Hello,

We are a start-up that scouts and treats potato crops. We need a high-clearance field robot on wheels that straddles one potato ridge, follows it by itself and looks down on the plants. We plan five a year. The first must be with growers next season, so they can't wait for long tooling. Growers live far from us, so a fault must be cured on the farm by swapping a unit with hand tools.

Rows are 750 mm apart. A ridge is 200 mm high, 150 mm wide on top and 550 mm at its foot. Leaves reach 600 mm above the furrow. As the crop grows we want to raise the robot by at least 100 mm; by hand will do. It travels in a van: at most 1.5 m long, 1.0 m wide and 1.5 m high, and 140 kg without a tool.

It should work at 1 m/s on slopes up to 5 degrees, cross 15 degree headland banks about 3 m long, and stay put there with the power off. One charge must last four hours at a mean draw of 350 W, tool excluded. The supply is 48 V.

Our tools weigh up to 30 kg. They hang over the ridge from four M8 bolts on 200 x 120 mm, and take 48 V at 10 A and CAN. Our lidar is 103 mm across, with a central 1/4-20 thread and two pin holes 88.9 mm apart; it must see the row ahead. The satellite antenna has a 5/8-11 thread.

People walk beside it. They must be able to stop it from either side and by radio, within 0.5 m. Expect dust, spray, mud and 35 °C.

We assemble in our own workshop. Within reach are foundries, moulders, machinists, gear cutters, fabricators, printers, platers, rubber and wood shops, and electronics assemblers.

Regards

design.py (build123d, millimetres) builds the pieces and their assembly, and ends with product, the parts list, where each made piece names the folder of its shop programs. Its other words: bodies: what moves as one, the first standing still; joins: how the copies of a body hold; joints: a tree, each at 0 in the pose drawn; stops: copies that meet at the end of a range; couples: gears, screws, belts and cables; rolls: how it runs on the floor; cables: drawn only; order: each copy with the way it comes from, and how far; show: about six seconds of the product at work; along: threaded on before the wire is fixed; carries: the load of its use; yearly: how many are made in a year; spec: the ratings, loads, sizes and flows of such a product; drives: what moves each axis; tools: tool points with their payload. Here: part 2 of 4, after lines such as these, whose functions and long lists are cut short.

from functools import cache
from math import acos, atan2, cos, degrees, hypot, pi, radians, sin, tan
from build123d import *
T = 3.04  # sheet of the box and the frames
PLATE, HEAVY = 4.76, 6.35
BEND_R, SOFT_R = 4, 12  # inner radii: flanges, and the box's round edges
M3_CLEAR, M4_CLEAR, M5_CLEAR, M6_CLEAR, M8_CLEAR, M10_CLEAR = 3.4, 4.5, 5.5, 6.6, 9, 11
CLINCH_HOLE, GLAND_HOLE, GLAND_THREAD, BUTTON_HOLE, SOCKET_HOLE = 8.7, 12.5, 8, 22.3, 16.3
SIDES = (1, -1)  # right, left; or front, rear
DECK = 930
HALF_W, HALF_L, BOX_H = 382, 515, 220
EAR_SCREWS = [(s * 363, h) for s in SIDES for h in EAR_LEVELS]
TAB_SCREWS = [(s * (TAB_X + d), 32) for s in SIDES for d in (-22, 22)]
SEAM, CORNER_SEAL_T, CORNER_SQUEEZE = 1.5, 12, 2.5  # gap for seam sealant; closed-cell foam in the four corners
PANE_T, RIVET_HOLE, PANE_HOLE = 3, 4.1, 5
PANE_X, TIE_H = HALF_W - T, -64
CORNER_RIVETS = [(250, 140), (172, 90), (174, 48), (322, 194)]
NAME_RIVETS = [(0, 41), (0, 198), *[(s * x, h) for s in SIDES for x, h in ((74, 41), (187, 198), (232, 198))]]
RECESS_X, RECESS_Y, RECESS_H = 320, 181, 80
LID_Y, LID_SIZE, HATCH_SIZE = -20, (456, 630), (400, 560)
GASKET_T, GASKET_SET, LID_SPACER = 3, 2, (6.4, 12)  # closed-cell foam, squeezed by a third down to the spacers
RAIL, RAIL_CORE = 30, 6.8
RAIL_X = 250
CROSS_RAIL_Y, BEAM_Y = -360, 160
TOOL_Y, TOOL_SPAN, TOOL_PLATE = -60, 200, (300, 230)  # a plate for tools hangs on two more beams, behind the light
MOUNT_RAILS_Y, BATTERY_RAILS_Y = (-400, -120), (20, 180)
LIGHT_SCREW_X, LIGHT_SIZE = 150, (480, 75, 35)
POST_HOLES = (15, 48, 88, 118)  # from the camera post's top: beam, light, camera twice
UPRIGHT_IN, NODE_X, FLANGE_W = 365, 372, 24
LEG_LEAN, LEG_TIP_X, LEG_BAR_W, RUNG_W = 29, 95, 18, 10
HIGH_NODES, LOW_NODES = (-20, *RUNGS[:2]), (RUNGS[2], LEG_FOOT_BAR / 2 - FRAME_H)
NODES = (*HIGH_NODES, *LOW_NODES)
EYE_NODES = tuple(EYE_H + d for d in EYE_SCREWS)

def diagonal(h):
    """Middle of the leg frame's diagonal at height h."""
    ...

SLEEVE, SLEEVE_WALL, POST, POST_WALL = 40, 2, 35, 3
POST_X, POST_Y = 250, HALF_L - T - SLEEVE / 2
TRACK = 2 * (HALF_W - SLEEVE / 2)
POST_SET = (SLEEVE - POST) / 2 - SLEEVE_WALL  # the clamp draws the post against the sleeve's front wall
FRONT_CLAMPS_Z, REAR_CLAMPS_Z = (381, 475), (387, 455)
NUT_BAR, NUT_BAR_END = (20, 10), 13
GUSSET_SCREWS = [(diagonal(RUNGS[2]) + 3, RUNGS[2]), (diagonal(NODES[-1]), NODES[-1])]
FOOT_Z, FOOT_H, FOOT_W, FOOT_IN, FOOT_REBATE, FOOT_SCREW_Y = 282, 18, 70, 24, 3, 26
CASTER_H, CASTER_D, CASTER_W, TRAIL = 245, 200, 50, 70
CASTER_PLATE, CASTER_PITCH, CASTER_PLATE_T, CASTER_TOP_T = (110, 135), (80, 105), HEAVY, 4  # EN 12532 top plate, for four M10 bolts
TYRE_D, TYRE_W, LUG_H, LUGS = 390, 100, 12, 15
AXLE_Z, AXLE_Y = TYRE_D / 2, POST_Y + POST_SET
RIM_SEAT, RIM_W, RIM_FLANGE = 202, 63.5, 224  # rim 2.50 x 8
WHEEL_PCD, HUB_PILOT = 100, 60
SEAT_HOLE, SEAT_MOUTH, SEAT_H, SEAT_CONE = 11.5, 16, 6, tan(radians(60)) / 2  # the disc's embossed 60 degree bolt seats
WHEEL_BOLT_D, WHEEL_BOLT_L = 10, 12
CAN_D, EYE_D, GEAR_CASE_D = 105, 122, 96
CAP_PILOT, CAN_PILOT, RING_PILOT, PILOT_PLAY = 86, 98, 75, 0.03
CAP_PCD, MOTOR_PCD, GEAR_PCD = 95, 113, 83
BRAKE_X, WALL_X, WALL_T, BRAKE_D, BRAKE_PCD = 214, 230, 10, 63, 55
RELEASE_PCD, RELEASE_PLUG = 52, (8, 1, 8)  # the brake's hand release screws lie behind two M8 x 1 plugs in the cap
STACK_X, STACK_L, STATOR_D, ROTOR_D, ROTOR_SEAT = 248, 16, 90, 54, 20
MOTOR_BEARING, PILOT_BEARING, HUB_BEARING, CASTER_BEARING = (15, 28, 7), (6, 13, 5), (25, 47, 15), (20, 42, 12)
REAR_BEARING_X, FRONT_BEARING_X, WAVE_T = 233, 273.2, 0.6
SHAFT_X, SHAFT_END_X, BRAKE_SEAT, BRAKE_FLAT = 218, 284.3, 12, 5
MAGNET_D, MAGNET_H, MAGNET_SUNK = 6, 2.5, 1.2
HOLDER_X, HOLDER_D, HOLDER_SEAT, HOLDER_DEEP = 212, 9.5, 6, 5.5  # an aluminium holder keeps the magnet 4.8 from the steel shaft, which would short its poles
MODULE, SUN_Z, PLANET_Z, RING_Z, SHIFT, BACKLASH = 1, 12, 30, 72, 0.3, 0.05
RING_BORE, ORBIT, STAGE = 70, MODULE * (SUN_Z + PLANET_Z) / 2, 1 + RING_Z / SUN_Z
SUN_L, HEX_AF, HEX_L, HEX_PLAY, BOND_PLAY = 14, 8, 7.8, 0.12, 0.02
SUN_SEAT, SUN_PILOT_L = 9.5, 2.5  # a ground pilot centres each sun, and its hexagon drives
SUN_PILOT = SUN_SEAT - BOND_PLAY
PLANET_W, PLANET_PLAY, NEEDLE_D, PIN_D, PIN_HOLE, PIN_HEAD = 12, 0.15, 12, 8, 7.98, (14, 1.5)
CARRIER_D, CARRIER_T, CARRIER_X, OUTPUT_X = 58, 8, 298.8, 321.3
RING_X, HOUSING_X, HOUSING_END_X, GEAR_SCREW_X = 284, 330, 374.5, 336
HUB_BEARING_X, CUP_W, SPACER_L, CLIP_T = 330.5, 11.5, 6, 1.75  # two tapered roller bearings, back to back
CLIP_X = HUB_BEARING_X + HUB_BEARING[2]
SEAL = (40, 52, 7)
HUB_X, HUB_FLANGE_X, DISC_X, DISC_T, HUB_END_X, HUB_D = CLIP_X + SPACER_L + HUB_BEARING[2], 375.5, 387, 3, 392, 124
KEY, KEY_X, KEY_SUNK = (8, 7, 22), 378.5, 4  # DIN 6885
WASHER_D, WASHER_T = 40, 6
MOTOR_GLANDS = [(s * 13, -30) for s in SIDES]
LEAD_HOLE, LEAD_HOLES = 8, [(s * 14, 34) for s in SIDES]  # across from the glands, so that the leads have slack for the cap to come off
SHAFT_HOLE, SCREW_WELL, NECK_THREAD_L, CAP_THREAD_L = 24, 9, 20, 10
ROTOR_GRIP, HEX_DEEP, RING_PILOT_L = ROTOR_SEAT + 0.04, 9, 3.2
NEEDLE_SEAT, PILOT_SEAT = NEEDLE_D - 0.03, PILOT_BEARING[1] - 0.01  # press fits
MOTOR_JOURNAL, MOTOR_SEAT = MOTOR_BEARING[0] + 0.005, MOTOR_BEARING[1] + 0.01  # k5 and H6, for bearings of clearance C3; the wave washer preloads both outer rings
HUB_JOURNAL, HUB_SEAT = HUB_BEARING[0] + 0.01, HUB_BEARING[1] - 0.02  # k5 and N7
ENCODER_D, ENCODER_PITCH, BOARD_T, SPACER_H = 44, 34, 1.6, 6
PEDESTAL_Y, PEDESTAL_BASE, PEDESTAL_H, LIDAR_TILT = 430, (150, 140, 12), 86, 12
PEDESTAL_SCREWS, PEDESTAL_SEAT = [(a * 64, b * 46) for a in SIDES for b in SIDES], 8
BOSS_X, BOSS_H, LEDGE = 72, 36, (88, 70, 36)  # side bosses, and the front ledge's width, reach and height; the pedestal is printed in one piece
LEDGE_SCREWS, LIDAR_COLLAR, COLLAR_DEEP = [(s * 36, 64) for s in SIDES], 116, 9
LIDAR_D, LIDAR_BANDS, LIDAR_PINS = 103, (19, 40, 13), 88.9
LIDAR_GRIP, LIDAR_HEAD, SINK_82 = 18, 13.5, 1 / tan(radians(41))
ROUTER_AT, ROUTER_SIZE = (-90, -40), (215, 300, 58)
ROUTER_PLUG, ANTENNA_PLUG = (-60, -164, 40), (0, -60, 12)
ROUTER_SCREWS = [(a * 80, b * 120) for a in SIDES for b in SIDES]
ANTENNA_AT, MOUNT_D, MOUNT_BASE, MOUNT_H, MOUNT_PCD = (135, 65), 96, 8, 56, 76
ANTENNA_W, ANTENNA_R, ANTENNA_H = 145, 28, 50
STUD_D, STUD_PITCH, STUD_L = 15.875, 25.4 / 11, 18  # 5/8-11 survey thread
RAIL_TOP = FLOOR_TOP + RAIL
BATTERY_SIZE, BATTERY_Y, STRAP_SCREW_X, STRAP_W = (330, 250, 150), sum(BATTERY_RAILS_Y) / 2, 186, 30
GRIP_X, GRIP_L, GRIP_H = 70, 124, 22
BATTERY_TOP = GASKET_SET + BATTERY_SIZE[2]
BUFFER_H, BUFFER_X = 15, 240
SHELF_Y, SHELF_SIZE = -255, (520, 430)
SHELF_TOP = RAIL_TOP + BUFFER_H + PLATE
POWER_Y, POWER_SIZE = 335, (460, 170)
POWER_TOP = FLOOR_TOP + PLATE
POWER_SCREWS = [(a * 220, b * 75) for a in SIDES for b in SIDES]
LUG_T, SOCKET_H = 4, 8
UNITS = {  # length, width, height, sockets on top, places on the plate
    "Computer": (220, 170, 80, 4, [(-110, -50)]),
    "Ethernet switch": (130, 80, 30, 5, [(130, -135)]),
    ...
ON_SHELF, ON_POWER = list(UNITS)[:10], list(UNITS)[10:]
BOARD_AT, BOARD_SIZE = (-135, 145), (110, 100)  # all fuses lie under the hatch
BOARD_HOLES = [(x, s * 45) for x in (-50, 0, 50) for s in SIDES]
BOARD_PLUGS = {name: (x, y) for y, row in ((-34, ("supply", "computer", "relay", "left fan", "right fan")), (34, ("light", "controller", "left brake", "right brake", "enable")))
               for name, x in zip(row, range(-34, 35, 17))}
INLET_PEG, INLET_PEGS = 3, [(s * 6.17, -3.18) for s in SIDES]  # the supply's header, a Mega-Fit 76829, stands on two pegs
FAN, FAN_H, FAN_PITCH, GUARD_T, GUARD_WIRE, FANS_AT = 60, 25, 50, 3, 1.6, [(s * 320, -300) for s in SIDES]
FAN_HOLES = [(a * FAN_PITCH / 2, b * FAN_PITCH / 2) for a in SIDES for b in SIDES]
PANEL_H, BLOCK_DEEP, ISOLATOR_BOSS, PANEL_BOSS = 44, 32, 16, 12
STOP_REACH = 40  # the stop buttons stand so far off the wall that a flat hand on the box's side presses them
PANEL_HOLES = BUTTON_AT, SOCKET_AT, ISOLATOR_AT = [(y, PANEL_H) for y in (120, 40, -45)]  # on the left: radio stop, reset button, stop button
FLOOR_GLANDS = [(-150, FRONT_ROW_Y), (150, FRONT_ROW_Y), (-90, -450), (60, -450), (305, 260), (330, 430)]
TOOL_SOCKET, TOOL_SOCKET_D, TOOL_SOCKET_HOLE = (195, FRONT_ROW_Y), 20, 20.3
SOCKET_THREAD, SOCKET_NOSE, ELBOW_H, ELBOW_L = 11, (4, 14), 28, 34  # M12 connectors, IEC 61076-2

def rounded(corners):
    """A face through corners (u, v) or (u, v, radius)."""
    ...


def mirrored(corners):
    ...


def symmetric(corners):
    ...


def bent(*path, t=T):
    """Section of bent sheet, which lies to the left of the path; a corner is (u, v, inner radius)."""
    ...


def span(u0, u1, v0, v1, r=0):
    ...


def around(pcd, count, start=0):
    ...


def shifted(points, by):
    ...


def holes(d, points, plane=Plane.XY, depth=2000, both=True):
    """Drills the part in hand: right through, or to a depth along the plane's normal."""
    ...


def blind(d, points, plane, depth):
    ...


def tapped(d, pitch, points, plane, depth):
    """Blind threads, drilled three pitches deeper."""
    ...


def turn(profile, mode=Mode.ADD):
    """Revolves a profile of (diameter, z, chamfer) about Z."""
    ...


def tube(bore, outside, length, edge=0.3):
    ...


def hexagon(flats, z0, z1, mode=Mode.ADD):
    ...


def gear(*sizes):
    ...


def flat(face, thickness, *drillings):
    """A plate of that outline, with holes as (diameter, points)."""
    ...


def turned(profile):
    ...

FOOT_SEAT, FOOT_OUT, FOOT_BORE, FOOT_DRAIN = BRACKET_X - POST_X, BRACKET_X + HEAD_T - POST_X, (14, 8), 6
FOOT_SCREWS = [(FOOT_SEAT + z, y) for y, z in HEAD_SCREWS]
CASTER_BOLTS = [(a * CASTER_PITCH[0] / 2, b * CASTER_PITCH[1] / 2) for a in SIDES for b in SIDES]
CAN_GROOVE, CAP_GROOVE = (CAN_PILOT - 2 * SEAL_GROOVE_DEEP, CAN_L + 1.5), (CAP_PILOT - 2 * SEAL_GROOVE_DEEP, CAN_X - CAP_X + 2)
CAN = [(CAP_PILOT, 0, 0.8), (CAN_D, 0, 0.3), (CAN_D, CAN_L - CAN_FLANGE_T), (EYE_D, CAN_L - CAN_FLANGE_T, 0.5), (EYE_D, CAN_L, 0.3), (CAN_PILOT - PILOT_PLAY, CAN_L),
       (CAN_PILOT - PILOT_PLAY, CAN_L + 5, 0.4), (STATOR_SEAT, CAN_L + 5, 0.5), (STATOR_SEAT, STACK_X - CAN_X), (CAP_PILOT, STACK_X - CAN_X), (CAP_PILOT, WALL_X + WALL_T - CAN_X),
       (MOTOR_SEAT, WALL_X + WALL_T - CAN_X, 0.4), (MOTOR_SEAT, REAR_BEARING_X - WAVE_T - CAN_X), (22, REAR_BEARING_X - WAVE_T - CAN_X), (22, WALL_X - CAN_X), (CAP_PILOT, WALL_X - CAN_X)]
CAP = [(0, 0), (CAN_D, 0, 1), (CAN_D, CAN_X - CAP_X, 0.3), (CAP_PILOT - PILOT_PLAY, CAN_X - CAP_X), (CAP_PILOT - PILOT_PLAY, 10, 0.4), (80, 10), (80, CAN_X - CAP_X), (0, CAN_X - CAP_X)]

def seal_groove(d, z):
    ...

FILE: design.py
def countersunk(thread, clear, points, plane):
    """ISO 10642 seats, from the plane's face."""
    holes(clear, points, plane)
    for u, v in points:
        add(Solid.make_cone(1.12 * thread, clear / 2, 1.12 * thread - clear / 2, Plane(plane.from_local_coords((u, v, 0)), z_dir=-plane.z_dir)), mode=Mode.SUBTRACT)


def make_motor_can():
    with BuildPart() as can:
        turn(CAN)
        seal_groove(*CAN_GROOVE)
        holes(M4_CLEAR, around(MOTOR_PCD, 6))
        holes(3, around(BRAKE_PCD, 3, 90))
        holes(LEAD_HOLE, LEAD_HOLES)
        tapped(3, 0.5, around(CAP_PCD, 4, 45), Plane.YX, CAP_THREAD_L)
    return can.part


def make_end_cap():
    with BuildPart() as cap:
        turn(CAP)
        seal_groove(*CAP_GROOVE)
        countersunk(3, M3_CLEAR, around(CAP_PCD, 4, 45), Plane.YX)
        holes(12, MOTOR_GLANDS)
        holes(RELEASE_PLUG[0], around(RELEASE_PCD, 2))
    return cap.part


SHAFT_L = SHAFT_END_X - SHAFT_X
ROTOR_SHAFT = [(d, x - SHAFT_X, *c) for d, x, *c in [
    (0, SHAFT_X + HOLDER_DEEP), (HOLDER_SEAT, SHAFT_X + HOLDER_DEEP), (HOLDER_SEAT, SHAFT_X), (BRAKE_SEAT - PILOT_PLAY, SHAFT_X, 0.5), (BRAKE_SEAT - PILOT_PLAY, WALL_X + 1),
    (MOTOR_JOURNAL, WALL_X + 1, 0.5), (MOTOR_JOURNAL, REAR_BEARING_X + MOTOR_BEARING[2]), (18, REAR_BEARING_X + MOTOR_BEARING[2]), (18, STACK_X - 4), (24, STACK_X - 4, 0.3), (24, STACK_X - 1),
    (ROTOR_GRIP, STACK_X - 1), (ROTOR_GRIP, STACK_X + STACK_L + 2, 0.5), (18, STACK_X + STACK_L + 2), (18, FRONT_BEARING_X), (MOTOR_JOURNAL, FRONT_BEARING_X),
    (MOTOR_JOURNAL, SHAFT_END_X, 0.5), (SUN_SEAT, SHAFT_END_X, 0.3), (SUN_SEAT, SHAFT_END_X - SUN_PILOT_L - 0.3), (HEX_AF, SHAFT_END_X - SUN_PILOT_L - 0.3),
    (HEX_AF, SHAFT_END_X - HEX_DEEP - 3), (0, SHAFT_END_X - HEX_DEEP - 3)]]
FLAT_L = WALL_X - SHAFT_X


def make_rotor_shaft():
    with BuildPart() as shaft:
        turn(ROTOR_SHAFT)
        hexagon(HEX_AF, SHAFT_L - HEX_DEEP, SHAFT_L, Mode.SUBTRACT)
        extrude(span(BRAKE_FLAT, BRAKE_SEAT, -BRAKE_SEAT, BRAKE_SEAT), FLAT_L, mode=Mode.SUBTRACT)
    return shaft.part


HOLDER_L, HOLDER_STUB, MAGNET_SEAT = SHAFT_X - HOLDER_X, HOLDER_SEAT - 0.05, MAGNET_D + 0.1
HOLDER_END = HOLDER_L + HOLDER_DEEP - 0.5
MAGNET_HOLDER = [(0, MAGNET_SUNK), (MAGNET_SEAT, MAGNET_SUNK), (MAGNET_SEAT, 0), (HOLDER_D, 0, 0.3), (HOLDER_D, HOLDER_L, 0.3), (HOLDER_STUB, HOLDER_L), (HOLDER_STUB, HOLDER_END, 0.4), (0, HOLDER_END)]


def make_magnet_holder():
    return turned(MAGNET_HOLDER)


def tooth_radii(teeth, shift):
    return MODULE * (teeth / 2 + shift - 1.25), MODULE * (teeth / 2 + shift + 1)


SUN_TIP, PLANET_TIP = 2 * tooth_radii(SUN_Z, SHIFT)[1], 2 * tooth_radii(PLANET_Z, -SHIFT)[1]
SUN_STUB = [(0, -HEX_L), (SUN_PILOT, -HEX_L, 1), (SUN_PILOT, 0), (SUN_TIP, 0), (SUN_TIP, SUN_L)]
JOURNAL_Z = OUTPUT_X - CARRIER_X - CARRIER_T
INPUT_SUN = [*SUN_STUB, (0, SUN_L)]
SECOND_SUN = [*SUN_STUB, (8, SUN_L), (8, JOURNAL_Z), (PILOT_BEARING[0], JOURNAL_Z), (PILOT_BEARING[0], JOURNAL_Z + PILOT_BEARING[2], 0.4), (0, JOURNAL_Z + PILOT_BEARING[2])]


def sun(blank):
    with BuildPart() as pinion:
        extrude(gear(SUN_Z, SHIFT, *tooth_radii(SUN_Z, SHIFT), BACKLASH), SUN_L)
        hexagon(HEX_AF - HEX_PLAY, -HEX_L, 0)
        turn([(0, -SUN_PILOT_L), (SUN_PILOT, -SUN_PILOT_L), (SUN_PILOT, 0), (0, 0)])
        extrude(Plane.XY.offset(SUN_L) * span(-5, 5, -5, 5), 10)
        turn([(d + 0.2 * (d == SUN_TIP), *rest) for d, *rest in blank], Mode.INTERSECT)
    return pinion.part


def make_input_sun():
    return sun(INPUT_SUN)


def make_second_sun():
    return sun(SECOND_SUN)


PLANET = [(NEEDLE_SEAT, 0, 0.4), (PLANET_TIP, 0), (PLANET_TIP, PLANET_W), (NEEDLE_SEAT, PLANET_W, 0.4)]


def make_planet():
    with BuildPart() as planet:
        extrude(gear(PLANET_Z, -SHIFT, *tooth_radii(PLANET_Z, -SHIFT), BACKLASH), PLANET_W)
        turn([(d + (d == PLANET_TIP), *rest) for d, *rest in PLANET], Mode.INTERSECT)
    return planet.part


PIN_FREE = PLANET_W + 2 * PLANET_PLAY
PLANET_PIN = [(0, -PIN_HEAD[1]), (PIN_HEAD[0], -PIN_HEAD[1], 0.3), (PIN_HEAD[0], 0), (PIN_D, 0), (PIN_D, PIN_FREE + CARRIER_T, 0.5), (0, PIN_FREE + CARRIER_T)]


def make_planet_pin():
    return turned(PLANET_PIN)


CARRIER = [(HEX_AF, 0), (CARRIER_D, 0, 0.5), (CARRIER_D, CARRIER_T, 0.5), (SUN_SEAT, CARRIER_T, 0.3), (SUN_SEAT, CARRIER_T - SUN_PILOT_L - 0.3), (HEX_AF, CARRIER_T - SUN_PILOT_L - 0.3)]


def make_first_carrier():
    with BuildPart() as carrier:
        turn(CARRIER)
        hexagon(HEX_AF, 0, CARRIER_T, Mode.SUBTRACT)
        holes(PIN_HOLE, around(2 * ORBIT, 3))
    return carrier.part


RING_L = HOUSING_X - RING_X
RING = [(RING_BORE, 0), (GEAR_CASE_D - PILOT_PLAY, 0, 0.4), (GEAR_CASE_D - PILOT_PLAY, RING_L, 1.5), (RING_PILOT, RING_L, 0.3), (RING_PILOT, RING_L - RING_PILOT_L), (RING_BORE, RING_L - RING_PILOT_L)]
RING_GAPS = (RING_Z, -SHIFT, RING_BORE / 2 - 0.05, ORBIT + PLANET_TIP / 2 + 0.25 * MODULE, -BACKLASH, 0.5)


def make_ring_gear():
    with BuildPart() as ring:
        turn(RING)
        extrude(gear(*RING_GAPS), RING_L, mode=Mode.SUBTRACT)
        holes(M5_CLEAR, around(GEAR_PCD, 6, 30))
    return ring.part


OUTPUT_L = HUB_END_X - 0.5 - OUTPUT_X
OUTPUT_SHAFT = [(0, PILOT_BEARING[2] + 1), (10, PILOT_BEARING[2] + 1), (10, PILOT_BEARING[2]), (PILOT_SEAT, PILOT_BEARING[2]), (PILOT_SEAT, 0, 0.3), (CARRIER_D, 0, 0.5), (CARRIER_D, CARRIER_T, 0.5),
                (31, CARRIER_T), (31, HUB_BEARING_X - OUTPUT_X), (HUB_JOURNAL, HUB_BEARING_X - OUTPUT_X), (HUB_JOURNAL, HUB_X - OUTPUT_X - 0.5),
                (HUB_BEARING[0] - PILOT_PLAY, HUB_X - OUTPUT_X), (HUB_BEARING[0] - PILOT_PLAY, OUTPUT_L, 0.8), (0, OUTPUT_L)]
KEY_FLOOR, END_THREAD_L = HUB_BEARING[0] / 2 - KEY_SUNK, 17


def make_output_shaft():  # second carrier and wheel shaft in one
    with BuildPart() as shaft:
        turn(OUTPUT_SHAFT)
        holes(PIN_HOLE, around(2 * ORBIT, 3))
        tapped(8, 1.25, [(0, 0)], Plane.XY.offset(OUTPUT_L), END_THREAD_L)
        with BuildSketch(Plane.YZ.offset(KEY_FLOOR)):
            with Locations((0, KEY_X - OUTPUT_X)):
                SlotOverall(KEY[2], KEY[0], rotation=90)
        extrude(amount=KEY[1], mode=Mode.SUBTRACT)
    return shaft.part


HOUSING_L, CLIP_GROOVE = HOUSING_END_X - HOUSING_X, (49.5, CLIP_X - HOUSING_X, 1.85)  # DIN 472; its ring lies between the two cups
HOUSING = [(66, -3), (RING_PILOT - PILOT_PLAY, -3, 0.4), (RING_PILOT - PILOT_PLAY, 0), (GEAR_CASE_D, 0, 1.5), (GEAR_CASE_D, HOUSING_L, 0.5), (SEAL[1], HOUSING_L, 0.5), (SEAL[1], HOUSING_L - SEAL[2]),
           (HUB_SEAT, HOUSING_L - SEAL[2], 0.3), (HUB_SEAT, -0.3, 0.5), (66, -0.3)]


def make_output_housing():
    d, z, width = CLIP_GROOVE
    with BuildPart() as housing:
        turn(HOUSING)
        turn([(0, z), (d, z), (d, z + width), (0, z + width)], Mode.SUBTRACT)
        holes(M5_CLEAR, around(GEAR_PCD, 6, 30))
        blind(SCREW_WELL, around(GEAR_PCD, 6, 30), Plane.XY.offset(HOUSING_L), HOUSING_END_X - GEAR_SCREW_X)
    return housing.part


INNER_SPACER, OUTER_SPACER = tube(25.2, 31, SPACER_L), tube(42, 46.8, SPACER_L - CLIP_T)


def make_inner_spacer():
    return turned(INNER_SPACER)


def make_outer_spacer():
    return turned(OUTER_SPACER)


HUB_L, HUB_KEYWAY = HUB_END_X - HUB_X, KEY_FLOOR + KEY[1] + 0.3
HUB = [(HUB_BEARING[0], 0, 0.5), (SEAL[0], 0, 1), (SEAL[0], HUB_FLANGE_X - HUB_X), (HUB_D, HUB_FLANGE_X - HUB_X, 0.5), (HUB_D, DISC_X - HUB_X, 0.5),
       (HUB_PILOT - 0.1, DISC_X - HUB_X), (HUB_PILOT - 0.1, HUB_L, 1), (HUB_BEARING[0], HUB_L, 0.5)]
HUB_WASHER = [(M8_CLEAR, 0), (WASHER_D, 0, 0.3), (WASHER_D, WASHER_T, 1.5), (17.92, WASHER_T), (M8_CLEAR, WASHER_T - 4.46)]


def make_wheel_hub():
    with BuildPart() as hub:
        turn(HUB)
        extrude(span(0, HUB_KEYWAY, -KEY[0] / 2, KEY[0] / 2), HUB_L, mode=Mode.SUBTRACT)
        holes(WHEEL_BOLT_D, around(WHEEL_PCD, 4, 45))
    return hub.part


def make_hub_washer():
    return turned(HUB_WASHER)


def make_encoder_board():
    return flat(Circle(ENCODER_D / 2).face(), BOARD_T, (3.2, around(ENCODER_PITCH, 2)))


# ---------------------------------------------------------------- roof and inside

LIDAR_SEAT = Pos(0, 0, PEDESTAL_H) * Rot(-LIDAR_TILT, 0, 0)


def make_pedestal():
    seat = Plane(LIDAR_SEAT)
    with BuildPart() as pedestal:
        with BuildSketch():
            RectangleRounded(*PEDESTAL_BASE[:2], 14)
        extrude(amount=PEDESTAL_BASE[2])
        chamfer(pedestal.edges().group_by(Axis.Z)[-1], 2)
        turn([(0, 1), (134, 1), (134, 44), (122, 54), (0, 54)])
        with BuildSketch(Plane.XY.offset(54)):
            Circle(59)
        with BuildSketch(seat):
            Circle(54)
        loft()
        extrude(span(-LEDGE[0] / 2, LEDGE[0] / 2, 0, LEDGE[1], 4), LEDGE[2])
        with BuildSketch(Plane.YZ):
            add(rounded([(-14, 1), (14, 1), (14, BOSS_H + 14, 13), (-14, BOSS_H + 14, 13)]))
        extrude(amount=BOSS_X, both=True)
        with BuildSketch(seat.offset(-COLLAR_DEEP - 16)):  # the collar under the lidar, sloped below for printing
            Circle(LIDAR_COLLAR / 2 - 8)
        with BuildSketch(seat.offset(-COLLAR_DEEP)):
            Circle(LIDAR_COLLAR / 2)
        loft()
        with BuildSketch(seat):
            Circle(LIDAR_COLLAR / 2)
        extrude(amount=-COLLAR_DEEP)
        blind(3.4, LEDGE_SCREWS, Plane.XY.offset(LEDGE[2]), 16)
        for s in SIDES:
            blind(3.4, [(0, BOSS_H)], Plane.YZ.offset(s * BOSS_X), s * 16)
        holes(8.3, PEDESTAL_SCREWS)
        holes(13, PEDESTAL_SCREWS, Plane.XY.offset(PEDESTAL_SEAT - 1), 6, both=False)
        holes(6.8, [(0, 0)], seat)  # the lidar's countersunk 1/4-20 screw and its two pins
        blind(LIDAR_HEAD + 1, [(0, 0)], seat.offset(-LIDAR_GRIP - 0.5 * SINK_82), 2 * PEDESTAL_H)
        add(Solid.make_cone(LIDAR_HEAD / 2 + 0.5, 3, (LIDAR_HEAD / 2 - 2.5) * SINK_82, seat.offset(-LIDAR_GRIP - 0.5 * SINK_82)), mode=Mode.SUBTRACT)
        blind(4.2, around(LIDAR_PINS, 2), seat, 6)
    return pedestal.part


ANTENNA_MOUNT = [(0, 0), (MOUNT_D, 0, 0.5), (MOUNT_D, MOUNT_BASE, 1), (62, MOUNT_BASE), (62, MOUNT_H, 1), (STUD_D, MOUNT_H), (STUD_D, MOUNT_H + STUD_L, 1.5), (0, MOUNT_H + STUD_L)]
STUD_RELIEF = (12.6, MOUNT_H, 5)


def make_antenna_mount():
    d, z, width = STUD_RELIEF
    with BuildPart() as mount:
        turn(ANTENNA_MOUNT)
        turn([(d, z), (20, z), (20, z + width), (d, z + width)], Mode.SUBTRACT)
        holes(M6_CLEAR, around(MOUNT_PCD, 4, 45))
    return mount.part


STRAP_SCREWS = [(s * STRAP_SCREW_X, y - BATTERY_Y) for y in BATTERY_RAILS_Y for s in SIDES]


def make_battery_tray():
    side = BATTERY_SIZE[1] / 2 + T + 1
    with BuildPart() as tray:
        with BuildSketch(Plane.YZ):
            add(bent((-side, 28), (-side, 0, BEND_R), (side, 0, BEND_R), (side, 28)))
        extrude(amount=STRAP_SCREW_X + 14, both=True)
        holes(M6_CLEAR, STRAP_SCREWS)
    return tray.part


def make_battery_pad():
    return flat(centred((BATTERY_SIZE[0] - 16, STRAP_W), 5), GASKET_T)


def make_battery_strap():
    side, top, toe = BATTERY_SIZE[0] / 2 + 0.5, BATTERY_TOP, STRAP_SCREW_X + 11
    with BuildPart() as strap:
        with BuildSketch(Plane.XZ):
            add(bent((-toe, 0), (-side, 0, BEND_R), (-side, top, BEND_R), (side, top, BEND_R), (side, 0, BEND_R), (toe, 0)))
        extrude(amount=STRAP_W / 2, both=True)
        holes(M6_CLEAR, [(s * STRAP_SCREW_X, 0) for s in SIDES])
    return strap.part


def lugs(name):
    """Screw holes of a bought unit: two on a small one, four on a large one."""
    length, width = UNITS[name][:2]
    return [(a * (length / 2 + 7), b * (width / 2 - 10)) for a in SIDES for b in (SIDES if width > 100 else (0,))]


def lug_holes(names):
    return [p for name in names for at in UNITS[name][4] for p in shifted(lugs(name), at)]


def sockets(name):
    length, _, height, count, _ = UNITS[name]
    pitch = min(24, (length - 18) / (count - 1))
    return [(pitch * (k - (count - 1) / 2), 0, height + SOCKET_H) for k in range(count)]


BUFFERS = [(s * BUFFER_X, y - SHELF_Y) for y in MOUNT_RAILS_Y for s in SIDES]


def centred(size, r):
    return span(-size[0] / 2, size[0] / 2, -size[1] / 2, size[1] / 2, r)


def make_electronics_plate():
    with BuildPart() as plate:
        extrude(centred(SHELF_SIZE, 10), PLATE)
        with BuildSketch():  # cable ways to the rear glands
            with Locations(*[(x, -SHELF_SIZE[1] / 2) for x, y in FLOOR_GLANDS if y < 0]):
                SlotOverall(56, 24, rotation=90)
        extrude(amount=PLATE, mode=Mode.SUBTRACT)
        holes(M6_CLEAR, BUFFERS)
        holes(4, lug_holes(ON_SHELF))
        holes(3, shifted(BOARD_HOLES, BOARD_AT))
    return plate.part


def make_power_plate():  # spreads the heat of motor controller and converter into the floor
    return flat(centred(POWER_SIZE, 5), PLATE, (4, lug_holes(ON_POWER) + POWER_SCREWS))


def make_distribution_board():
    return flat(centred(BOARD_SIZE, 3), BOARD_T, (3.2, BOARD_HOLES), (INLET_PEG, shifted(INLET_PEGS, BOARD_PLUGS["supply"])))


# ---------------------------------------------------------------- bought parts

KEY_AF = {3: 2.5, 4: 3, 5: 4, 6: 5, 8: 6}


def shank(d, length):
    return [(d, -length, 0.12 * d if d < 5 else 0.6), (0, -length)]


@cache
def button_screw(d, length):
    head, high = {3: (5.7, 1.65), 4: (7.6, 2.2), 5: (9.5, 2.75), 6: (10.5, 3.3), 8: (14, 4.4)}[d]
    with BuildPart() as screw:
        turn([(0, high), (0.62 * head, high), (0.9 * head, 0.45 * high), (head, 0.15 * high), (head, 0), (d, 0), *shank(d, length)])
        hexagon({3: 2, 4: 2.5, 5: 3, 6: 4, 8: 5}[d], 0.4 * high, high, Mode.SUBTRACT)
    return screw.part


@cache
def cap_screw(d, length):
    head = {3: 5.5, 4: 7, 5: 8.5, 6: 10, 8: 13}[d]
    with BuildPart() as screw:
        turn([(0, d), (head, d, 0.1 * d), (head, 0), (d, 0), *shank(d, length)])
        hexagon(KEY_AF[d], 0.45 * d, d, Mode.SUBTRACT)
    return screw.part


def sunk_screw(d, length, head, slope=1):
    with BuildPart() as screw:
        turn([(0, 0), (head, 0), (d, (d - head) / 2 * slope), *shank(d, length)])
        hexagon({3: 2, 6.35: 3.97, 8: 5}[d], -0.45 * d, 0, Mode.SUBTRACT)
    return screw.part


def hex_bolt(d, length, flats, high):
    with BuildPart() as bolt:
        hexagon(flats, 0, high)
        turn([(0, 0), (d, 0), *shank(d, length)])
    return bolt.part


def make_wheel_bolt():
    """Its origin lies where the cone meets the shank."""
    flats = 17
    cone = (flats - WHEEL_BOLT_D) * SEAT_CONE
    with BuildPart() as bolt:
        hexagon(flats, cone, cone + 8)
        turn([(0, cone), (flats, cone), (WHEEL_BOLT_D, 0), *shank(WHEEL_BOLT_D, WHEEL_BOLT_L)])
    return bolt.part


def tapping_screw():
    with BuildPart() as screw:
        turn([(0, 3.5), (5.2, 3.5), (8, 2), (8, 0), (4.2, 0), (4.2, -9.64), (0.8, -13), (0, -13)])
        with BuildSketch(Plane.XY.offset(2)):
            Rectangle(4.4, 0.9)
            Rectangle(0.9, 4.4)
        extrude(amount=2, mode=Mode.SUBTRACT)
    return screw.part


def nut(d, flats, high, collar=0.0):
    with BuildPart() as body:
        hexagon(flats, 0, high)
        if collar:
            turn([(0, high), (0.94 * flats, high), (0.8 * flats, high + collar), (0, high + collar)])
        holes(d, [(0, 0)])
    return body.part


@cache
def clinch_nut():
    return turned([(6, -0.9), (CLINCH_HOLE, -0.9), (CLINCH_HOLE, 0), (11, 0), (11, 4), (6, 4)])


@cache
def rivet():
    return turned([(0, 2), (4, 1.5), (7, 0), (4, 0), (4, -6), (7, -6), (4, -7.5), (0, -8)])


@cache
def slot_nut():
    """Its origin lies in the rail's face, X along the slot."""
    with BuildPart() as body:
        with BuildSketch(Plane.YZ):
            add(symmetric([(5.4, -6.5), (7.8, -4.1), (7.8, -2.2), (3.9, -2.2), (3.9, -0.7)]))
        extrude(amount=8, both=True)
        holes(6, [(0, 0)])
    return body.part


@cache
def gland():
    with BuildPart() as body:
        hexagon(15, 0, 3.5)
        turn([(0, -GLAND_THREAD), (12, -GLAND_THREAD), (12, 5.5), (16.7, 5.5), (16.7, 17), (12, 22), (0, 22)])
        holes(7.2, [(0, 0)])
    return body.part


def bulkhead_socket():
    """Its flange seals on the floor; a key in its nose lets only its own plug in."""
    neck, nose = SOCKET_NOSE
    with BuildPart() as socket:
        hexagon(19, 0, neck)
        turn([(0, -SOCKET_THREAD), (16, -SOCKET_THREAD, 0.8), (16, neck), (12, neck), (12, nose, 0.6), (8.4, nose), (8.4, neck + 1), (0, neck + 1)])
        extrude(Plane.XY.offset(neck) * span(-0.7, 0.7, 3.2, 5), nose - neck - 1)
    return socket.part


def make_tool_socket():
    """M23, with its cap on; no M12 plug fits it."""
    with BuildPart() as socket:
        hexagon(24, 0, 5)
        turn([(0, -SOCKET_THREAD), (TOOL_SOCKET_D, -SOCKET_THREAD, 0.8), (TOOL_SOCKET_D, 5), (27, 5), (27, 26, 1), (0, 26)])
    return socket.part


def angled_plug():
    neck, nose = SOCKET_NOSE
    with BuildPart() as plug:
        turn([(12, neck + 1), (16, neck + 1, 0.6), (16, nose + 5, 0.6), (14, nose + 5), (14, ELBOW_H + 7, 2), (0, ELBOW_H + 7), (0, nose), (12, nose)])
        with BuildSketch(Plane.XZ):
            with Locations((0, ELBOW_H)):
                Circle(6)
        extrude(amount=-ELBOW_L)
    return plug.part


def make_release_plug():
    d, _, length = RELEASE_PLUG
    with BuildPart() as plug:
        turn([(0, 0), (d, 0, 0.4), (d, length, 0.6), (0, length)])
        hexagon(4, 0, 4, Mode.SUBTRACT)
    return plug.part


def taper_ring(cup):
    """A 32005's cup, or its cone with the rollers; the cone's back is at z = 0."""
    bore, outside, width = HUB_BEARING
    mouth, wide, narrow = width - CUP_W, 44, 37.4
    if cup:
        return turned([(wide, mouth), (outside, mouth, 0.3), (outside, width, 0.6), (narrow, width)])
    return turned([(bore, 0, 0.6), (36, 0), (36, 2), (wide - 0.04, 2), (wide - 0.04, mouth), (narrow - 0.04, width), (bore, width, 0.3)])


def ring_of(sizes, outer):
    bore, outside, width = sizes
    split = {15: 19.2, 6: 8.2, 20: 27}[bore]
    return turned(tube(split + 0.2, outside, width) if outer else tube(bore, split, width, 0))


def o_ring(bore):
    with BuildPart() as ring:
        Torus(bore / 2 + 0.75, 0.75)
    return ring.part

def make_stator():
    """Twelve wound teeth in a laminated yoke."""
    with BuildPart() as stator:
        turn([(79, 0), (STATOR_D, 0), (STATOR_D, STACK_L), (79, STACK_L)])
        with BuildSketch():
            Circle(ROTOR_D / 2 + 2.5)
            Circle(ROTOR_D / 2 + 0.5, mode=Mode.SUBTRACT)
            with PolarLocations(ROTOR_D / 2 + 1.5, 12, 15):
                Rectangle(4, 2, mode=Mode.SUBTRACT)
            with PolarLocations(34.5, 12):
                Rectangle(12, 7)
        extrude(amount=STACK_L)
        for k in range(12):
            with BuildSketch(Plane.YZ.rotated((0, 0, 30 * k)).offset(30)):
                with Locations((0, STACK_L / 2)):
                    RectangleRounded(14, STACK_L + 10, 5)
            extrude(amount=8)
        turn([(68, -7), (82, -7), (82, -4.5), (68, -4.5)])  # the ring that joins the coils and holds the Hall sensors
    return stator.part


def make_rotor():
    with BuildPart() as rotor:
        turn(tube(ROTOR_SEAT, ROTOR_D - 6, STACK_L + 2))
        with BuildSketch(Plane.XY.offset(1)):
            Circle(ROTOR_D / 2)
            Circle(ROTOR_D / 2 - 4, mode=Mode.SUBTRACT)
            with PolarLocations(ROTOR_D / 2, 10):
                Rectangle(10, 2, mode=Mode.SUBTRACT)
        extrude(amount=STACK_L)
    return rotor.part


def make_brake_body():
    """Its two release screws, turned in, draw the armature off the disc, so that the robot can be pushed without power."""
    length = WALL_X - BRAKE_X
    with BuildPart() as brake:
        turn([(20, 0), (BRAKE_D, 0, 0.5), (BRAKE_D, length), (20, length), (20, length - 2), (49, length - 2), (49, length - 5.2), (20, length - 5.2)])
        holes(M3_CLEAR, around(BRAKE_PCD, 3, 90))
        blind(3, around(ENCODER_PITCH, 2), Plane.XY.offset(7), 7)
        with BuildSketch():
            with Locations(*around(RELEASE_PCD, 2)):
                Circle(2.75)
                RegularPolygon(1.25, 6, major_radius=False, mode=Mode.SUBTRACT)
        extrude(amount=-4)
    return brake.part


def make_brake_disc():
    length = WALL_X - BRAKE_X
    with BuildPart() as disc:
        turn([(0, 4), (19, 4), (19, length - 5.1), (48, length - 5.1), (48, length - 2.1), (19, length - 2.1), (19, length - 0.5), (0, length - 0.5)])
        with BuildSketch():
            Circle(BRAKE_SEAT / 2)
            add(span(BRAKE_FLAT + 0.02, BRAKE_SEAT, -BRAKE_SEAT, BRAKE_SEAT), mode=Mode.SUBTRACT)
        extrude(amount=length, mode=Mode.SUBTRACT)
    return disc.part


def make_circlip():
    """One turn of flat wire, without lugs."""
    with BuildPart() as clip:
        turn(tube(42, CLIP_GROOVE[0], CLIP_T, 0))
        extrude(span(0, 30, -5, 5), CLIP_T, mode=Mode.SUBTRACT)
    return clip.part


def make_key():
    with BuildPart() as key:
        with BuildSketch():
            SlotOverall(KEY[2], KEY[0])
        extrude(amount=KEY[1])
    return key.part


def tyre_section(seat, bead, width, crown, inset=0.0):
    """From bead to bead over the crown, inset from the skin."""
    high, half = crown - seat, width / 2 - inset
    foot, heel = (seat + max(inset - 7, 0), bead - inset), (seat + 0.15 * high + 0.4 * inset, bead - inset)
    belly, shoulder = (seat + 0.52 * high, half), (crown - 0.14 * high - 0.8 * inset, 0.38 * width - 0.6 * inset)
    over = lambda p: (p[0], -p[1])
    return Plane.XZ * Face(Wire([
        Edge.make_line(foot, heel), Edge.make_three_point_arc(heel, belly, shoulder), Edge.make_three_point_arc(shoulder, (crown - inset, 0), over(shoulder)),
        Edge.make_three_point_arc(over(shoulder), over(belly), over(heel)), Edge.make_line(over(heel), over(foot)), Edge.make_line(over(foot), foot)]))


DRIVE_CASING = (RIM_SEAT / 2, RIM_W / 2, TYRE_W - 6, TYRE_D / 2 - LUG_H)
CASTER_CASING = (54, 17, CASTER_W, CASTER_D / 2)


def make_drive_tyre():
    crown, half = TYRE_D / 2, TYRE_W / 2
    with BuildPart() as lug:
        with BuildSketch(Plane.YZ):
            with BuildLine():
                ThreePointArc((crown - 20, -half), (crown, 0), (crown - 20, half))
                Polyline((crown - 20, half), (crown - 46, half - 6), (crown - 46, 6 - half), (crown - 20, -half))
            make_face()
        revolve(axis=Axis.Z)
        with BuildSketch(Plane.YZ.offset(crown - 60)):
            add(rounded([(-36, -4), (-27, -9), (6, 20, 60), (36, half + 2), (20, half + 2), (-4, 26, 60)]))
        extrude(amount=62, mode=Mode.INTERSECT)
    with BuildPart() as tyre:
        revolve(tyre_section(*DRIVE_CASING), Axis.Z)
        add([Rot(0, 0, 360 * k / LUGS) * lug.part for k in range(LUGS)] + [Rot(0, 0, 360 * (k + 0.5) / LUGS) * lug.part.mirror(Plane.XY) for k in range(LUGS)])
        revolve(tyre_section(*DRIVE_CASING, 7), Axis.Z, mode=Mode.SUBTRACT)
    return tyre.part


def inner_tube(casing):
    with BuildPart() as rubber:
        revolve(tyre_section(*casing, 7.02), Axis.Z)
        revolve(tyre_section(*casing, 8.5), Axis.Z, mode=Mode.SUBTRACT)
    return rubber.part


def make_drive_rim():
    seat, bead, lip, disc = RIM_SEAT / 2, RIM_W / 2, RIM_FLANGE / 2, DISC_X - TRACK / 2
    barrel = [(seat - 13, 12), (seat - 2.5, 18, 3), (seat - 2.5, bead + 2.5, 4), (lip - 4, bead + 2.5, 2), (lip - 1.5, bead + 8), (lip + 1, bead + 7), (lip - 2.5, bead, 3), (seat, bead), (seat, 17, 3), (seat - 10.5, 11)]
    throat = SEAT_H - (SEAT_MOUTH - SEAT_HOLE) * SEAT_CONE
    bolt_seat = turned([(22, 0), (26, 0), (26, DISC_T), (19, SEAT_H), (SEAT_MOUTH, SEAT_H), (SEAT_HOLE, throat), (17, throat)])
    with BuildPart() as rim:
        revolve(Plane.XZ * rounded([*barrel, *[(r, -a, *c) for r, a, *c in barrel[::-1]]]), Axis.Z)
        revolve(Plane.XZ * rounded([(HUB_PILOT / 2, disc), (66, disc, 4), (80, 0, 4), (seat - 12, 0), (seat - 12, DISC_T), (81.5, DISC_T, 2), (67.5, disc + DISC_T, 6), (HUB_PILOT / 2, disc + DISC_T)]), Axis.Z)
        holes(22, around(WHEEL_PCD, 4, 45))
        with Locations(*[(u, v, disc) for u, v in around(WHEEL_PCD, 4, 45)]):  # each seat stands clear of the hub, and springs under its bolt
            add(bolt_seat)
        add(Solid.make_cylinder(4, 24, Plane((0, seat - 8, 15.5), z_dir=(0, -1, 0.7))))  # valve
    return rim.part


def make_caster_head():
    """Top plate with its ball race and king pin; the origin lies in its upper face."""
    with BuildPart() as head:
        extrude(centred(CASTER_PLATE, 12), -CASTER_TOP_T)
        turn([(0, -1), (92, -1), (92, -7), (84, -12), (24, -12), (24, -17.2), (60, -17.2), (60, -21, 1), (0, -21)])
        holes(M10_CLEAR, CASTER_BOLTS)
    return head.part


FORK_GAP, FORK_T, FORK_DROP = 76, 4, CASTER_H - CASTER_D / 2


def make_caster_fork():
    side = FORK_GAP / 2
    with BuildPart() as fork:
        with BuildSketch(Plane.YZ):
            add(rounded([(34, -17), (30, -45, 20), (-15, -75, 50), (-TRAIL + 20, -FORK_DROP - 20, 19), (-TRAIL - 22, -FORK_DROP - 20, 19), (-TRAIL - 14, -85, 60), (-46, -17)]))
        extrude(amount=side + FORK_T, both=True)
        with BuildSketch(Plane.XZ):
            add(span(-side, side, -2 * FORK_DROP, -24, 6))
        extrude(amount=2 * TRAIL, both=True, mode=Mode.SUBTRACT)
        turn([(0, -12.1), (96, -12.1, 1), (100, -16), (100, -26, 1), (0, -26)])
        turn([(0, 0), (24.2, 0), (24.2, -17.1), (62, -17.1), (62, -40), (0, -40)], Mode.SUBTRACT)
        holes(12, [(-TRAIL, -FORK_DROP)], Plane.YZ)
    return fork.part


def make_caster_axle():
    """Bolt and nut, with the tube and spacers that the bearings sit on."""
    side, seat = FORK_GAP / 2, CASTER_BEARING[0]
    half = [(12, side + FORK_T), (12, side), (26, side), (26, 30), (seat, 30), (seat, 18), (26, 18)]
    with BuildPart() as axle:
        turn([(0, side + FORK_T), *half, *[(d, -z) for d, z in half[::-1]], (0, -side - FORK_T)])
        hexagon(18, side + FORK_T, side + FORK_T + 7.5)
        hexagon(18, -side - FORK_T - 10, -side - FORK_T)
    return axle.part


def make_caster_rim():
    seat, bead = 2 * CASTER_CASING[0], CASTER_CASING[1]
    half = [(36, 18), (CASTER_BEARING[1], 18), (CASTER_BEARING[1], 30), (50, 30, 1), (50, 6), (seat - 14, 6), (seat - 4, bead + 2), (seat + 12, bead + 5), (seat + 14, bead), (seat, bead)]
    return turned([*half, *[(d, -z, *c) for d, z, *c in half[::-1]]])


def make_caster_tyre():
    with BuildPart() as tyre:
        revolve(tyre_section(*CASTER_CASING), Axis.Z)
        revolve(tyre_section(*CASTER_CASING, 7), Axis.Z, mode=Mode.SUBTRACT)
        for a, floor in ((-12, CASTER_D - 10), (-4, CASTER_D - 5), (4, CASTER_D - 5), (12, CASTER_D - 10)):  # ribbed tread
            turn([(floor, a - 1), (CASTER_D + 2, a - 1), (CASTER_D + 2, a + 1), (floor, a + 1)], Mode.SUBTRACT)
    return tyre.part


def make_tube_plug():
    grip = SLEEVE - 2 * SLEEVE_WALL + 0.1
    with BuildPart() as plug:
        extrude(centred((SLEEVE, SLEEVE), 2 * SLEEVE_WALL), 3)
        extrude(centred((grip, grip), SLEEVE_WALL), -4)  # its shank's barbed ribs are left plain
    return plug.part


def make_lidar_base():
    with BuildPart() as base:
        turn([(0, 0), (LIDAR_D, 0, 1), (LIDAR_D, LIDAR_BANDS[0]), (0, LIDAR_BANDS[0])])
        holes(6.35, [(0, 0)], depth=9)
        holes(4.1, around(LIDAR_PINS, 2), depth=6)
    return base.part


def make_lidar_plug():
    with BuildPart() as plug:
        extrude(Plane.XY.offset(1) * span(-18, 18, -LIDAR_D / 2 - 26, -LIDAR_D / 2, 4), 17)
    return plug.part


def make_router():
    with BuildPart() as router:
        with BuildSketch():
            RectangleRounded(*ROUTER_SIZE[:2], 24)
        extrude(amount=ROUTER_SIZE[2], taper=8)
        fillet(router.edges().group_by(Axis.Z)[-1], 10)
        add(Solid.make_cylinder(9, 24, Plane(ROUTER_PLUG, z_dir=(0, 1, 0))))
        holes(4, ROUTER_SCREWS, depth=8)
    return router.part


def antenna_section(width, z):
    return Plane.XY.offset(z) * centred((width, width), ANTENNA_R - (ANTENNA_W - width) / 8)


def make_antenna_dome():
    with BuildPart() as dome:
        extrude(antenna_section(ANTENNA_W, 0), 7)
        loft([antenna_section(ANTENNA_W, 7), antenna_section(ANTENNA_W - 30, 15)])
    return dome.part


def make_antenna_base():
    with BuildPart() as base:
        loft([antenna_section(90, 0), antenna_section(ANTENNA_W - 8, ANTENNA_H - 6), antenna_section(ANTENNA_W, ANTENNA_H)], ruled=True)
        holes(STUD_D, [(0, 0)], depth=STUD_L + 3, both=False)
        add(Solid.make_cylinder(6, 30, Plane(ANTENNA_PLUG)))
    return base.part


def make_whip():
    with BuildPart() as whip:
        turn([(0, -9), (6, -9), (6, 0), (11, 0), (11, 14, 1), (0, 14)])
        add(Solid.make_cylinder(1.6, 110, Plane((0, 0, 8), z_dir=(0, cos(radians(26)), sin(radians(26))))))
    return whip.part


CAMERA_SIZE, C_MOUNT, LENS_L, FILTER_THREAD = (66, 60, 95), (25.4, 25.4 / 32), 36, (25.5, 0.5)


def make_camera():
    """Its origin lies in the middle of its back's upper edge."""
    width, depth, high = CAMERA_SIZE
    with BuildPart() as camera:
        extrude(span(-width / 2, width / 2, 0, depth, 3), -high)
        extrude(Plane.XY.offset(-high) * span(-width / 2 - 4, width / 2 + 4, 0, depth + 4, 3), 4)
        extrude(span(-18, 18, 14, 50, 3), 26)
        with Locations(Plane.XZ.offset(-depth)):
            with Locations(*[(a * 20, h) for a in SIDES for h in (-9, 12 - high)]):
                Cylinder(3, 4)
        blind(6, [(0, POST_HOLES[2] - 25 - d) for d in POST_HOLES[2:]], Plane.XZ, 11)
        holes(C_MOUNT[0], [(0, depth / 2)], Plane.XY.offset(-high), 5, both=False)  # C mount
    return camera.part


def make_camera_lens():
    mount, front = C_MOUNT[0], FILTER_THREAD[0]
    return turned([(0, -4), (mount, -4), (mount, 0), (28, 0), (28, LENS_L), (front, LENS_L), (front, LENS_L - 3), (0, LENS_L - 3)])


def make_lens_filter():
    return turned([(0, -2.5), (FILTER_THREAD[0], -2.5), (FILTER_THREAD[0], 0), (29, 0), (29, 6, 0.5), (25, 6), (25, 4), (0, 4)])


def make_light_bar():
    length, depth, high = LIGHT_SIZE
    with BuildPart() as light:
        with BuildSketch(Plane.YZ):
            add(span(RAIL / 2 - depth, RAIL / 2, -high, 0, 2))
        extrude(amount=length / 2, both=True)
        extrude(Plane.XY.offset(-high) * span(10 - length / 2, length / 2 - 10, RAIL / 2 - depth + 8, RAIL / 2 - 8, 4), 3, mode=Mode.SUBTRACT)
        blind(6, [(s * LIGHT_SCREW_X, 0) for s in SIDES], Plane.XY, 11)
        blind(6, [(0, RAIL - POST_HOLES[1])], Plane((0, RAIL / 2, 0), (1, 0, 0), (0, -1, 0)), -11)
    return light.part


def make_light_window():
    length, depth, high = LIGHT_SIZE
    return flat(span(10 - length / 2, length / 2 - 10, RAIL / 2 - depth + 8, RAIL / 2 - 8, 4), 3)


BATTERY_POLES = [(s * 130, 0, BATTERY_SIZE[2] + SOCKET_H) for s in SIDES]


def make_battery():
    with BuildPart() as battery:
        Box(*BATTERY_SIZE, align=(Align.CENTER, Align.CENTER, Align.MIN))
        fillet(battery.edges(), 6)
        with Locations(*[(x, y, z - SOCKET_H) for x, y, z in BATTERY_POLES]):
            Cylinder(11, 2 * SOCKET_H)
        for s in SIDES:  # a handle over a finger well
            extrude(Plane.XY.offset(BATTERY_SIZE[2]) * span(s * GRIP_X - 36, s * GRIP_X + 36, 10 - GRIP_L / 2, GRIP_L / 2 - 10, 8), -18, mode=Mode.SUBTRACT)
            with BuildSketch(Plane.YZ.offset(s * GRIP_X)):
                with Locations((0, BATTERY_SIZE[2])):
                    add(bent((GRIP_L / 2, 0), (GRIP_L / 2, GRIP_H, 6), (-GRIP_L / 2, GRIP_H, 6), (-GRIP_L / 2, 0), t=8))
            extrude(amount=10, both=True)
    return battery.part


def make_unit(name, finned=False):
    """A cased unit with screw lugs, and keyed sockets on top."""
    length, width, height = UNITS[name][:3]
    with BuildPart() as unit:
        extrude(centred((length + 26, width), 3), LUG_T)
        extrude(centred((length, width), 4), height)
        if finned:
            with BuildSketch(Plane.XY.offset(height)):
                with Locations(*[(0, s * y) for s in SIDES for y in range(16, int(width / 2) - 6, 10)]):
                    Rectangle(length, 5)
            extrude(amount=-8, mode=Mode.SUBTRACT)
        with BuildSketch(Plane.XY.offset(height)):
            with Locations(*[p[:2] for p in sockets(name)]):
                Circle(6)
                with Locations((0, 6)):
                    Rectangle(3, 3)
        extrude(amount=SOCKET_H)
        holes(M4_CLEAR, lugs(name))
    return unit.part


def make_fan():
    """It blows along +Z, out past the four struts that carry its hub."""
    with BuildPart() as fan:
        with BuildSketch():
            RectangleRounded(FAN, FAN, 4)
            Circle(FAN / 2 - 2, mode=Mode.SUBTRACT)
        extrude(amount=FAN_H)
        turn([(0, 2), (24, 2, 1), (24, FAN_H), (0, FAN_H)])
        with BuildSketch(Plane.XY.offset(3)):
            with PolarLocations(18.5, 7):
                Rectangle(16, 2, rotation=20)
        extrude(amount=FAN_H - 8)
        with BuildSketch(Plane.XY.offset(FAN_H)):
            with PolarLocations(20, 4, 45):
                Rectangle(19, 3)
        extrude(amount=-3)
        holes(4, FAN_HOLES)
    return fan.part


def make_finger_guard():
    with BuildPart() as guard:
        with BuildSketch():
            for r in (26, 19, 12):
                Circle(r)
                Circle(r - GUARD_WIRE, mode=Mode.SUBTRACT)
            for angle in (45, -45):
                Rectangle(hypot(FAN_PITCH, FAN_PITCH), GUARD_WIRE, rotation=angle)
            with Locations(*FAN_HOLES):
                Circle(M4_CLEAR / 2 + GUARD_WIRE)
        extrude(amount=GUARD_WIRE)
        holes(M4_CLEAR, FAN_HOLES)
    return guard.part


def make_filter_guard():
    """Its grille unclips from below, and frees the filter mat."""
    with BuildPart() as guard:
        extrude(centred((FAN + 4, FAN + 4), 4), GUARD_T)
        turn([(0, 0), (FAN, 0), (FAN, 10, 1), (0, 10)])
        with BuildSketch():
            for k in range(-3, 4):
                with Locations((0, 7 * k)):
                    SlotOverall(54 - 2.5 * k * k, 4.5)
        extrude(amount=10, mode=Mode.SUBTRACT)
        holes(M4_CLEAR, FAN_HOLES)
    return guard.part


def make_isolator_knob():
    with BuildPart() as knob:
        turn([(0, -8), (10.06, -8, 0.5), (10.06, 0), (20, 0), (20, 4), (0, 4)])
        extrude(Plane.XY.offset(2) * centred((44, 12), 5), 14)
    return knob.part


def make_isolator_switch():
    """Its threaded boss stands out through the wall."""
    with BuildPart() as switch:
        extrude(centred((50, 50), 3), -BLOCK_DEEP)
        turn([(0, 0), (22, 0), (22, ISOLATOR_BOSS, 0.8), (10, ISOLATOR_BOSS), (10, ISOLATOR_BOSS - 9), (0, ISOLATOR_BOSS - 9)])
    return switch.part


def make_stop_contact_block():
    """In a sealed case; its threaded boss passes the wall, and carries its cable."""
    return turned([(0, -PANEL_BOSS), (22, -PANEL_BOSS, 0.8), (22, 0), (40, 0), (40, STOP_REACH, 2), (22, STOP_REACH), (22, STOP_REACH - PANEL_BOSS - 1), (0, STOP_REACH - PANEL_BOSS - 1)])


def make_radio_stop():
    """Its threaded boss passes the wall, and carries both its cables."""
    with BuildPart() as case:
        extrude(span(-17, 53, -40, 24, 6), 62)
        turn([(0, 0), (22, 0), (22, -PANEL_BOSS, 0.8), (0, -PANEL_BOSS)])
    return case.part


def panel_part(high):
    """A round socket or button: its head outside, its thread and body behind the wall."""
    return turned([(0, -T - BLOCK_DEEP), (19, -T - BLOCK_DEEP), (19, -PANEL_BOSS), (22, -PANEL_BOSS), (22, 0), (29, 0), (29, high, 2), (0, high)])


def make_cable_tie(tail):
    """Round the leg frame's diagonal, with room behind it for two cables to slide."""
    half = LEG_BAR_W / 2 * cos(radians(LEG_LEAN))
    with BuildPart() as tie:
        with BuildSketch():
            add(span(-half - 1.2, half + 1.2, -HEAVY - 18.2, T + 1.2, 1.2))
            add(span(-half, half, -HEAVY - 17, T), mode=Mode.SUBTRACT)
        extrude(amount=2.4, both=True)
        with Locations((0, T + 3.5, 0)):
            Box(7, 5, 7)
        add(Solid.make_cylinder(1.6, tail, Plane((0, T + 3.5, 0), z_dir=(-sin(radians(LEG_LEAN + 4)), 0, cos(radians(LEG_LEAN + 4))))))
    return tie.part


# ---------------------------------------------------------------- where each copy stands

UP, DOWN, AHEAD, BACK = (0, 0, 1), (0, 0, -1), (0, 1, 0), (0, -1, 0)


def on(point, way, along=None):
    """A place whose Z points that way; where the way is level, its Y points up."""
    return Plane(point, along or ((1, 0, 0) if way in (UP, DOWN) else Vector(UP).cross(Vector(way))), way).location


def spots(frame, points, z=0, way=UP, along=None):
    return [frame * on((u, v, z), way, along) for u, v in points]


BOX = Pos(0, 0, DECK)
HALVES = [BOX, BOX * Rot(0, 0, 180)]
ENDS = [half * Pos(0, HALF_L, 0) for half in HALVES]
LID = BOX * Pos(0, LID_Y, BOX_H + GASKET_SET)
SHELF, POWER = BOX * Pos(0, SHELF_Y, SHELF_TOP), BOX * Pos(0, POWER_Y, POWER_TOP)
BOARD = SHELF * Pos(*BOARD_AT, SPACER_H)
TRAY = BOX * Pos(0, BATTERY_Y, RAIL_TOP)
BEAM = BOX * Pos(0, BEAM_Y, T - 1.5 * RAIL)
TOOL_POINT = Pos(0, TOOL_Y - BEAM_Y, -RAIL / 2 - HEAVY) * BEAM
BEAMS = [BEAM, *[TOOL_POINT * Pos(0, s * TOOL_SPAN / 2, HEAVY + RAIL / 2) for s in SIDES]]
CAMERA = BEAM * Pos(0, 1.5 * RAIL, RAIL / 2 + 25 - POST_HOLES[2])
PEDESTAL = BOX * Pos(0, PEDESTAL_Y, BOX_H)
LIDAR = PEDESTAL * LIDAR_SEAT
ANTENNA = LID * Pos(*ANTENNA_AT, T + MOUNT_H)
RECESSES = [half * on((RECESS_X, 0, 0), (1, 0, 0)) for half in HALVES]
BUTTONS = [RECESSES[0] * Pos(*BUTTON_AT), RECESSES[1] * Pos(*ISOLATOR_AT)]
CHARGE_SOCKET, RESET_BUTTON, RADIO = RECESSES[0] * Pos(*SOCKET_AT), RECESSES[1] * Pos(*SOCKET_AT), RECESSES[1] * Pos(*BUTTON_AT)
FRONT_LEGS = [Pos(s * POST_X, POST_Y, 0) for s in SIDES]
REAR_LEGS = [Pos(s * TRACK / 2, -POST_Y, 0) for s in SIDES]
OUTWARD = [Rot(0, 0, 0), Rot(0, 0, 180)]
POSTS = [leg * out for leg, out in zip(FRONT_LEGS, OUTWARD)]
DRIVES = [on((0, AXLE_Y, AXLE_Z), (s, 0, 0)) for s in SIDES]
CASTERS = [leg * Pos(0, POST_SET, CASTER_H) for leg in REAR_LEGS]
CASTER_WHEELS = [caster * on((0, -TRAIL, -FORK_DROP), (1, 0, 0)) for caster in CASTERS]
TIES = [ENDS[0] * Pos(s * diagonal(TIE_H), 0, TIE_H) * Rot(0, -s * LEG_LEAN, 0) for s in SIDES]
WASHER = 3
EYE_BOLTS = [(NODE_X, h) for h in EYE_NODES]
STAGES_X = (CARRIER_X, OUTPUT_X)


def axle(*stations, points=((0, 0),), way=UP):
    """Places on both drives, the right one first."""
    return [at for drive in DRIVES for x in stations for at in spots(drive, points, x, way)]


def ends(points, y, way):
    return [end * on((x, y, h), way) for end in ENDS for x, h in points]


def through_frames(y, way, more=()):
    """The bolts of the leg frames that have room for a nut, the right side first."""
    front, rear = [(NODE_X, h) for h in NODES] + GUSSET_SCREWS, [(NODE_X, h) for h in HIGH_NODES]
    return [end * on((s * turned_by * x, y, h), way) for s in SIDES for end, turned_by, points in zip(ENDS, SIDES, (front, rear)) for x, h in [*points, *more]]


def clamp_seats(by):
    """The clamp bolts' places, that far off what they bear on."""
    return [leg * on((0, SLEEVE / 2 + pad + by, z), AHEAD) for legs, clamps, pad in ((FRONT_LEGS, FRONT_CLAMPS_Z, T), (REAR_LEGS, REAR_CLAMPS_Z, 0)) for leg in legs for z in clamps]


def in_stages(back):
    return axle(*[x - back for x in STAGES_X], points=around(2 * ORBIT, 3))


THROUGH_RAIL = [*spots(BEAM, [(s * LIGHT_SCREW_X, 0) for s in SIDES], RAIL / 2),
                *[BEAM * on((0, 1.5 * RAIL, RAIL / 2 - d), AHEAD) for d in POST_HOLES[:2]],
                *[BEAM * on((0, RAIL / 2, RAIL / 2 - d), BACK) for d in POST_HOLES[2:]],
                *[at for beam in BEAMS for at in spots(beam, [(s * RAIL_X, 0) for s in SIDES], -RAIL / 2, DOWN)]]
NUT_BARS = [leg * on((0, SLEEVE / 2 - SLEEVE_WALL - POST_WALL - NUT_BAR[1], z[0]), AHEAD) for legs, z in ((FRONT_LEGS, FRONT_CLAMPS_Z), (REAR_LEGS, REAR_CLAMPS_Z)) for leg in legs]
FEET = [Pos(0, POST_SET, FOOT_Z) * leg for leg in POSTS]
FOOT_SEATS = [at for foot in FEET for at in spots(foot, FOOT_SCREWS, FOOT_H - FOOT_BORE[1])]
AT = {
    "Floor": [BOX], "Hood": [BOX], "End panel": ENDS, "Lid": [LID], "Lid gasket": [BOX * Pos(0, LID_Y, BOX_H - (GASKET_T - GASKET_SET) / 2)],
    **dict.fromkeys(["Recess wall", "Recess bead"], [half * Pos(RECESS_X, 0, 0) for half in HALVES]), "Roof bead": ENDS,
    "Corner seal": [end * place for end in ENDS for place in (on((0, -T, 0), BACK), on((0, -T - CORNER_SEAL_T, 0), AHEAD))],
    "Corner pane": [end * place for end in ENDS for place in (on((0, -T, 0), BACK), on((0, -T - PANE_T, 0), AHEAD))],
    "Front name pane": [ENDS[0] * on((0, -T, 0), BACK)], "Rear name pane": [ENDS[1] * on((0, -T, 0), BACK)],
    "Middle pane": [half * on((PANE_X, 0, 0), (-1, 0, 0)) for half in HALVES],
    "Front side pane": [BOX * on((x, 0, 0), (1, 0, 0)) for x in (PANE_X - PANE_T, -PANE_X)],
    "Rear side pane": [BOX * on((x, 0, 0), (-1, 0, 0)) for x in (PANE_X, PANE_T - PANE_X)],
    "Pane rivet": ends(mirrored(CORNER_RIVETS) + NAME_RIVETS, -0.02, AHEAD),
    "Panel nut": ends(EAR_SCREWS + TAB_SCREWS, -T, BACK), "Ear screw": ends(EAR_SCREWS, T, AHEAD), "Tab screw": ends(TAB_SCREWS, T, AHEAD),
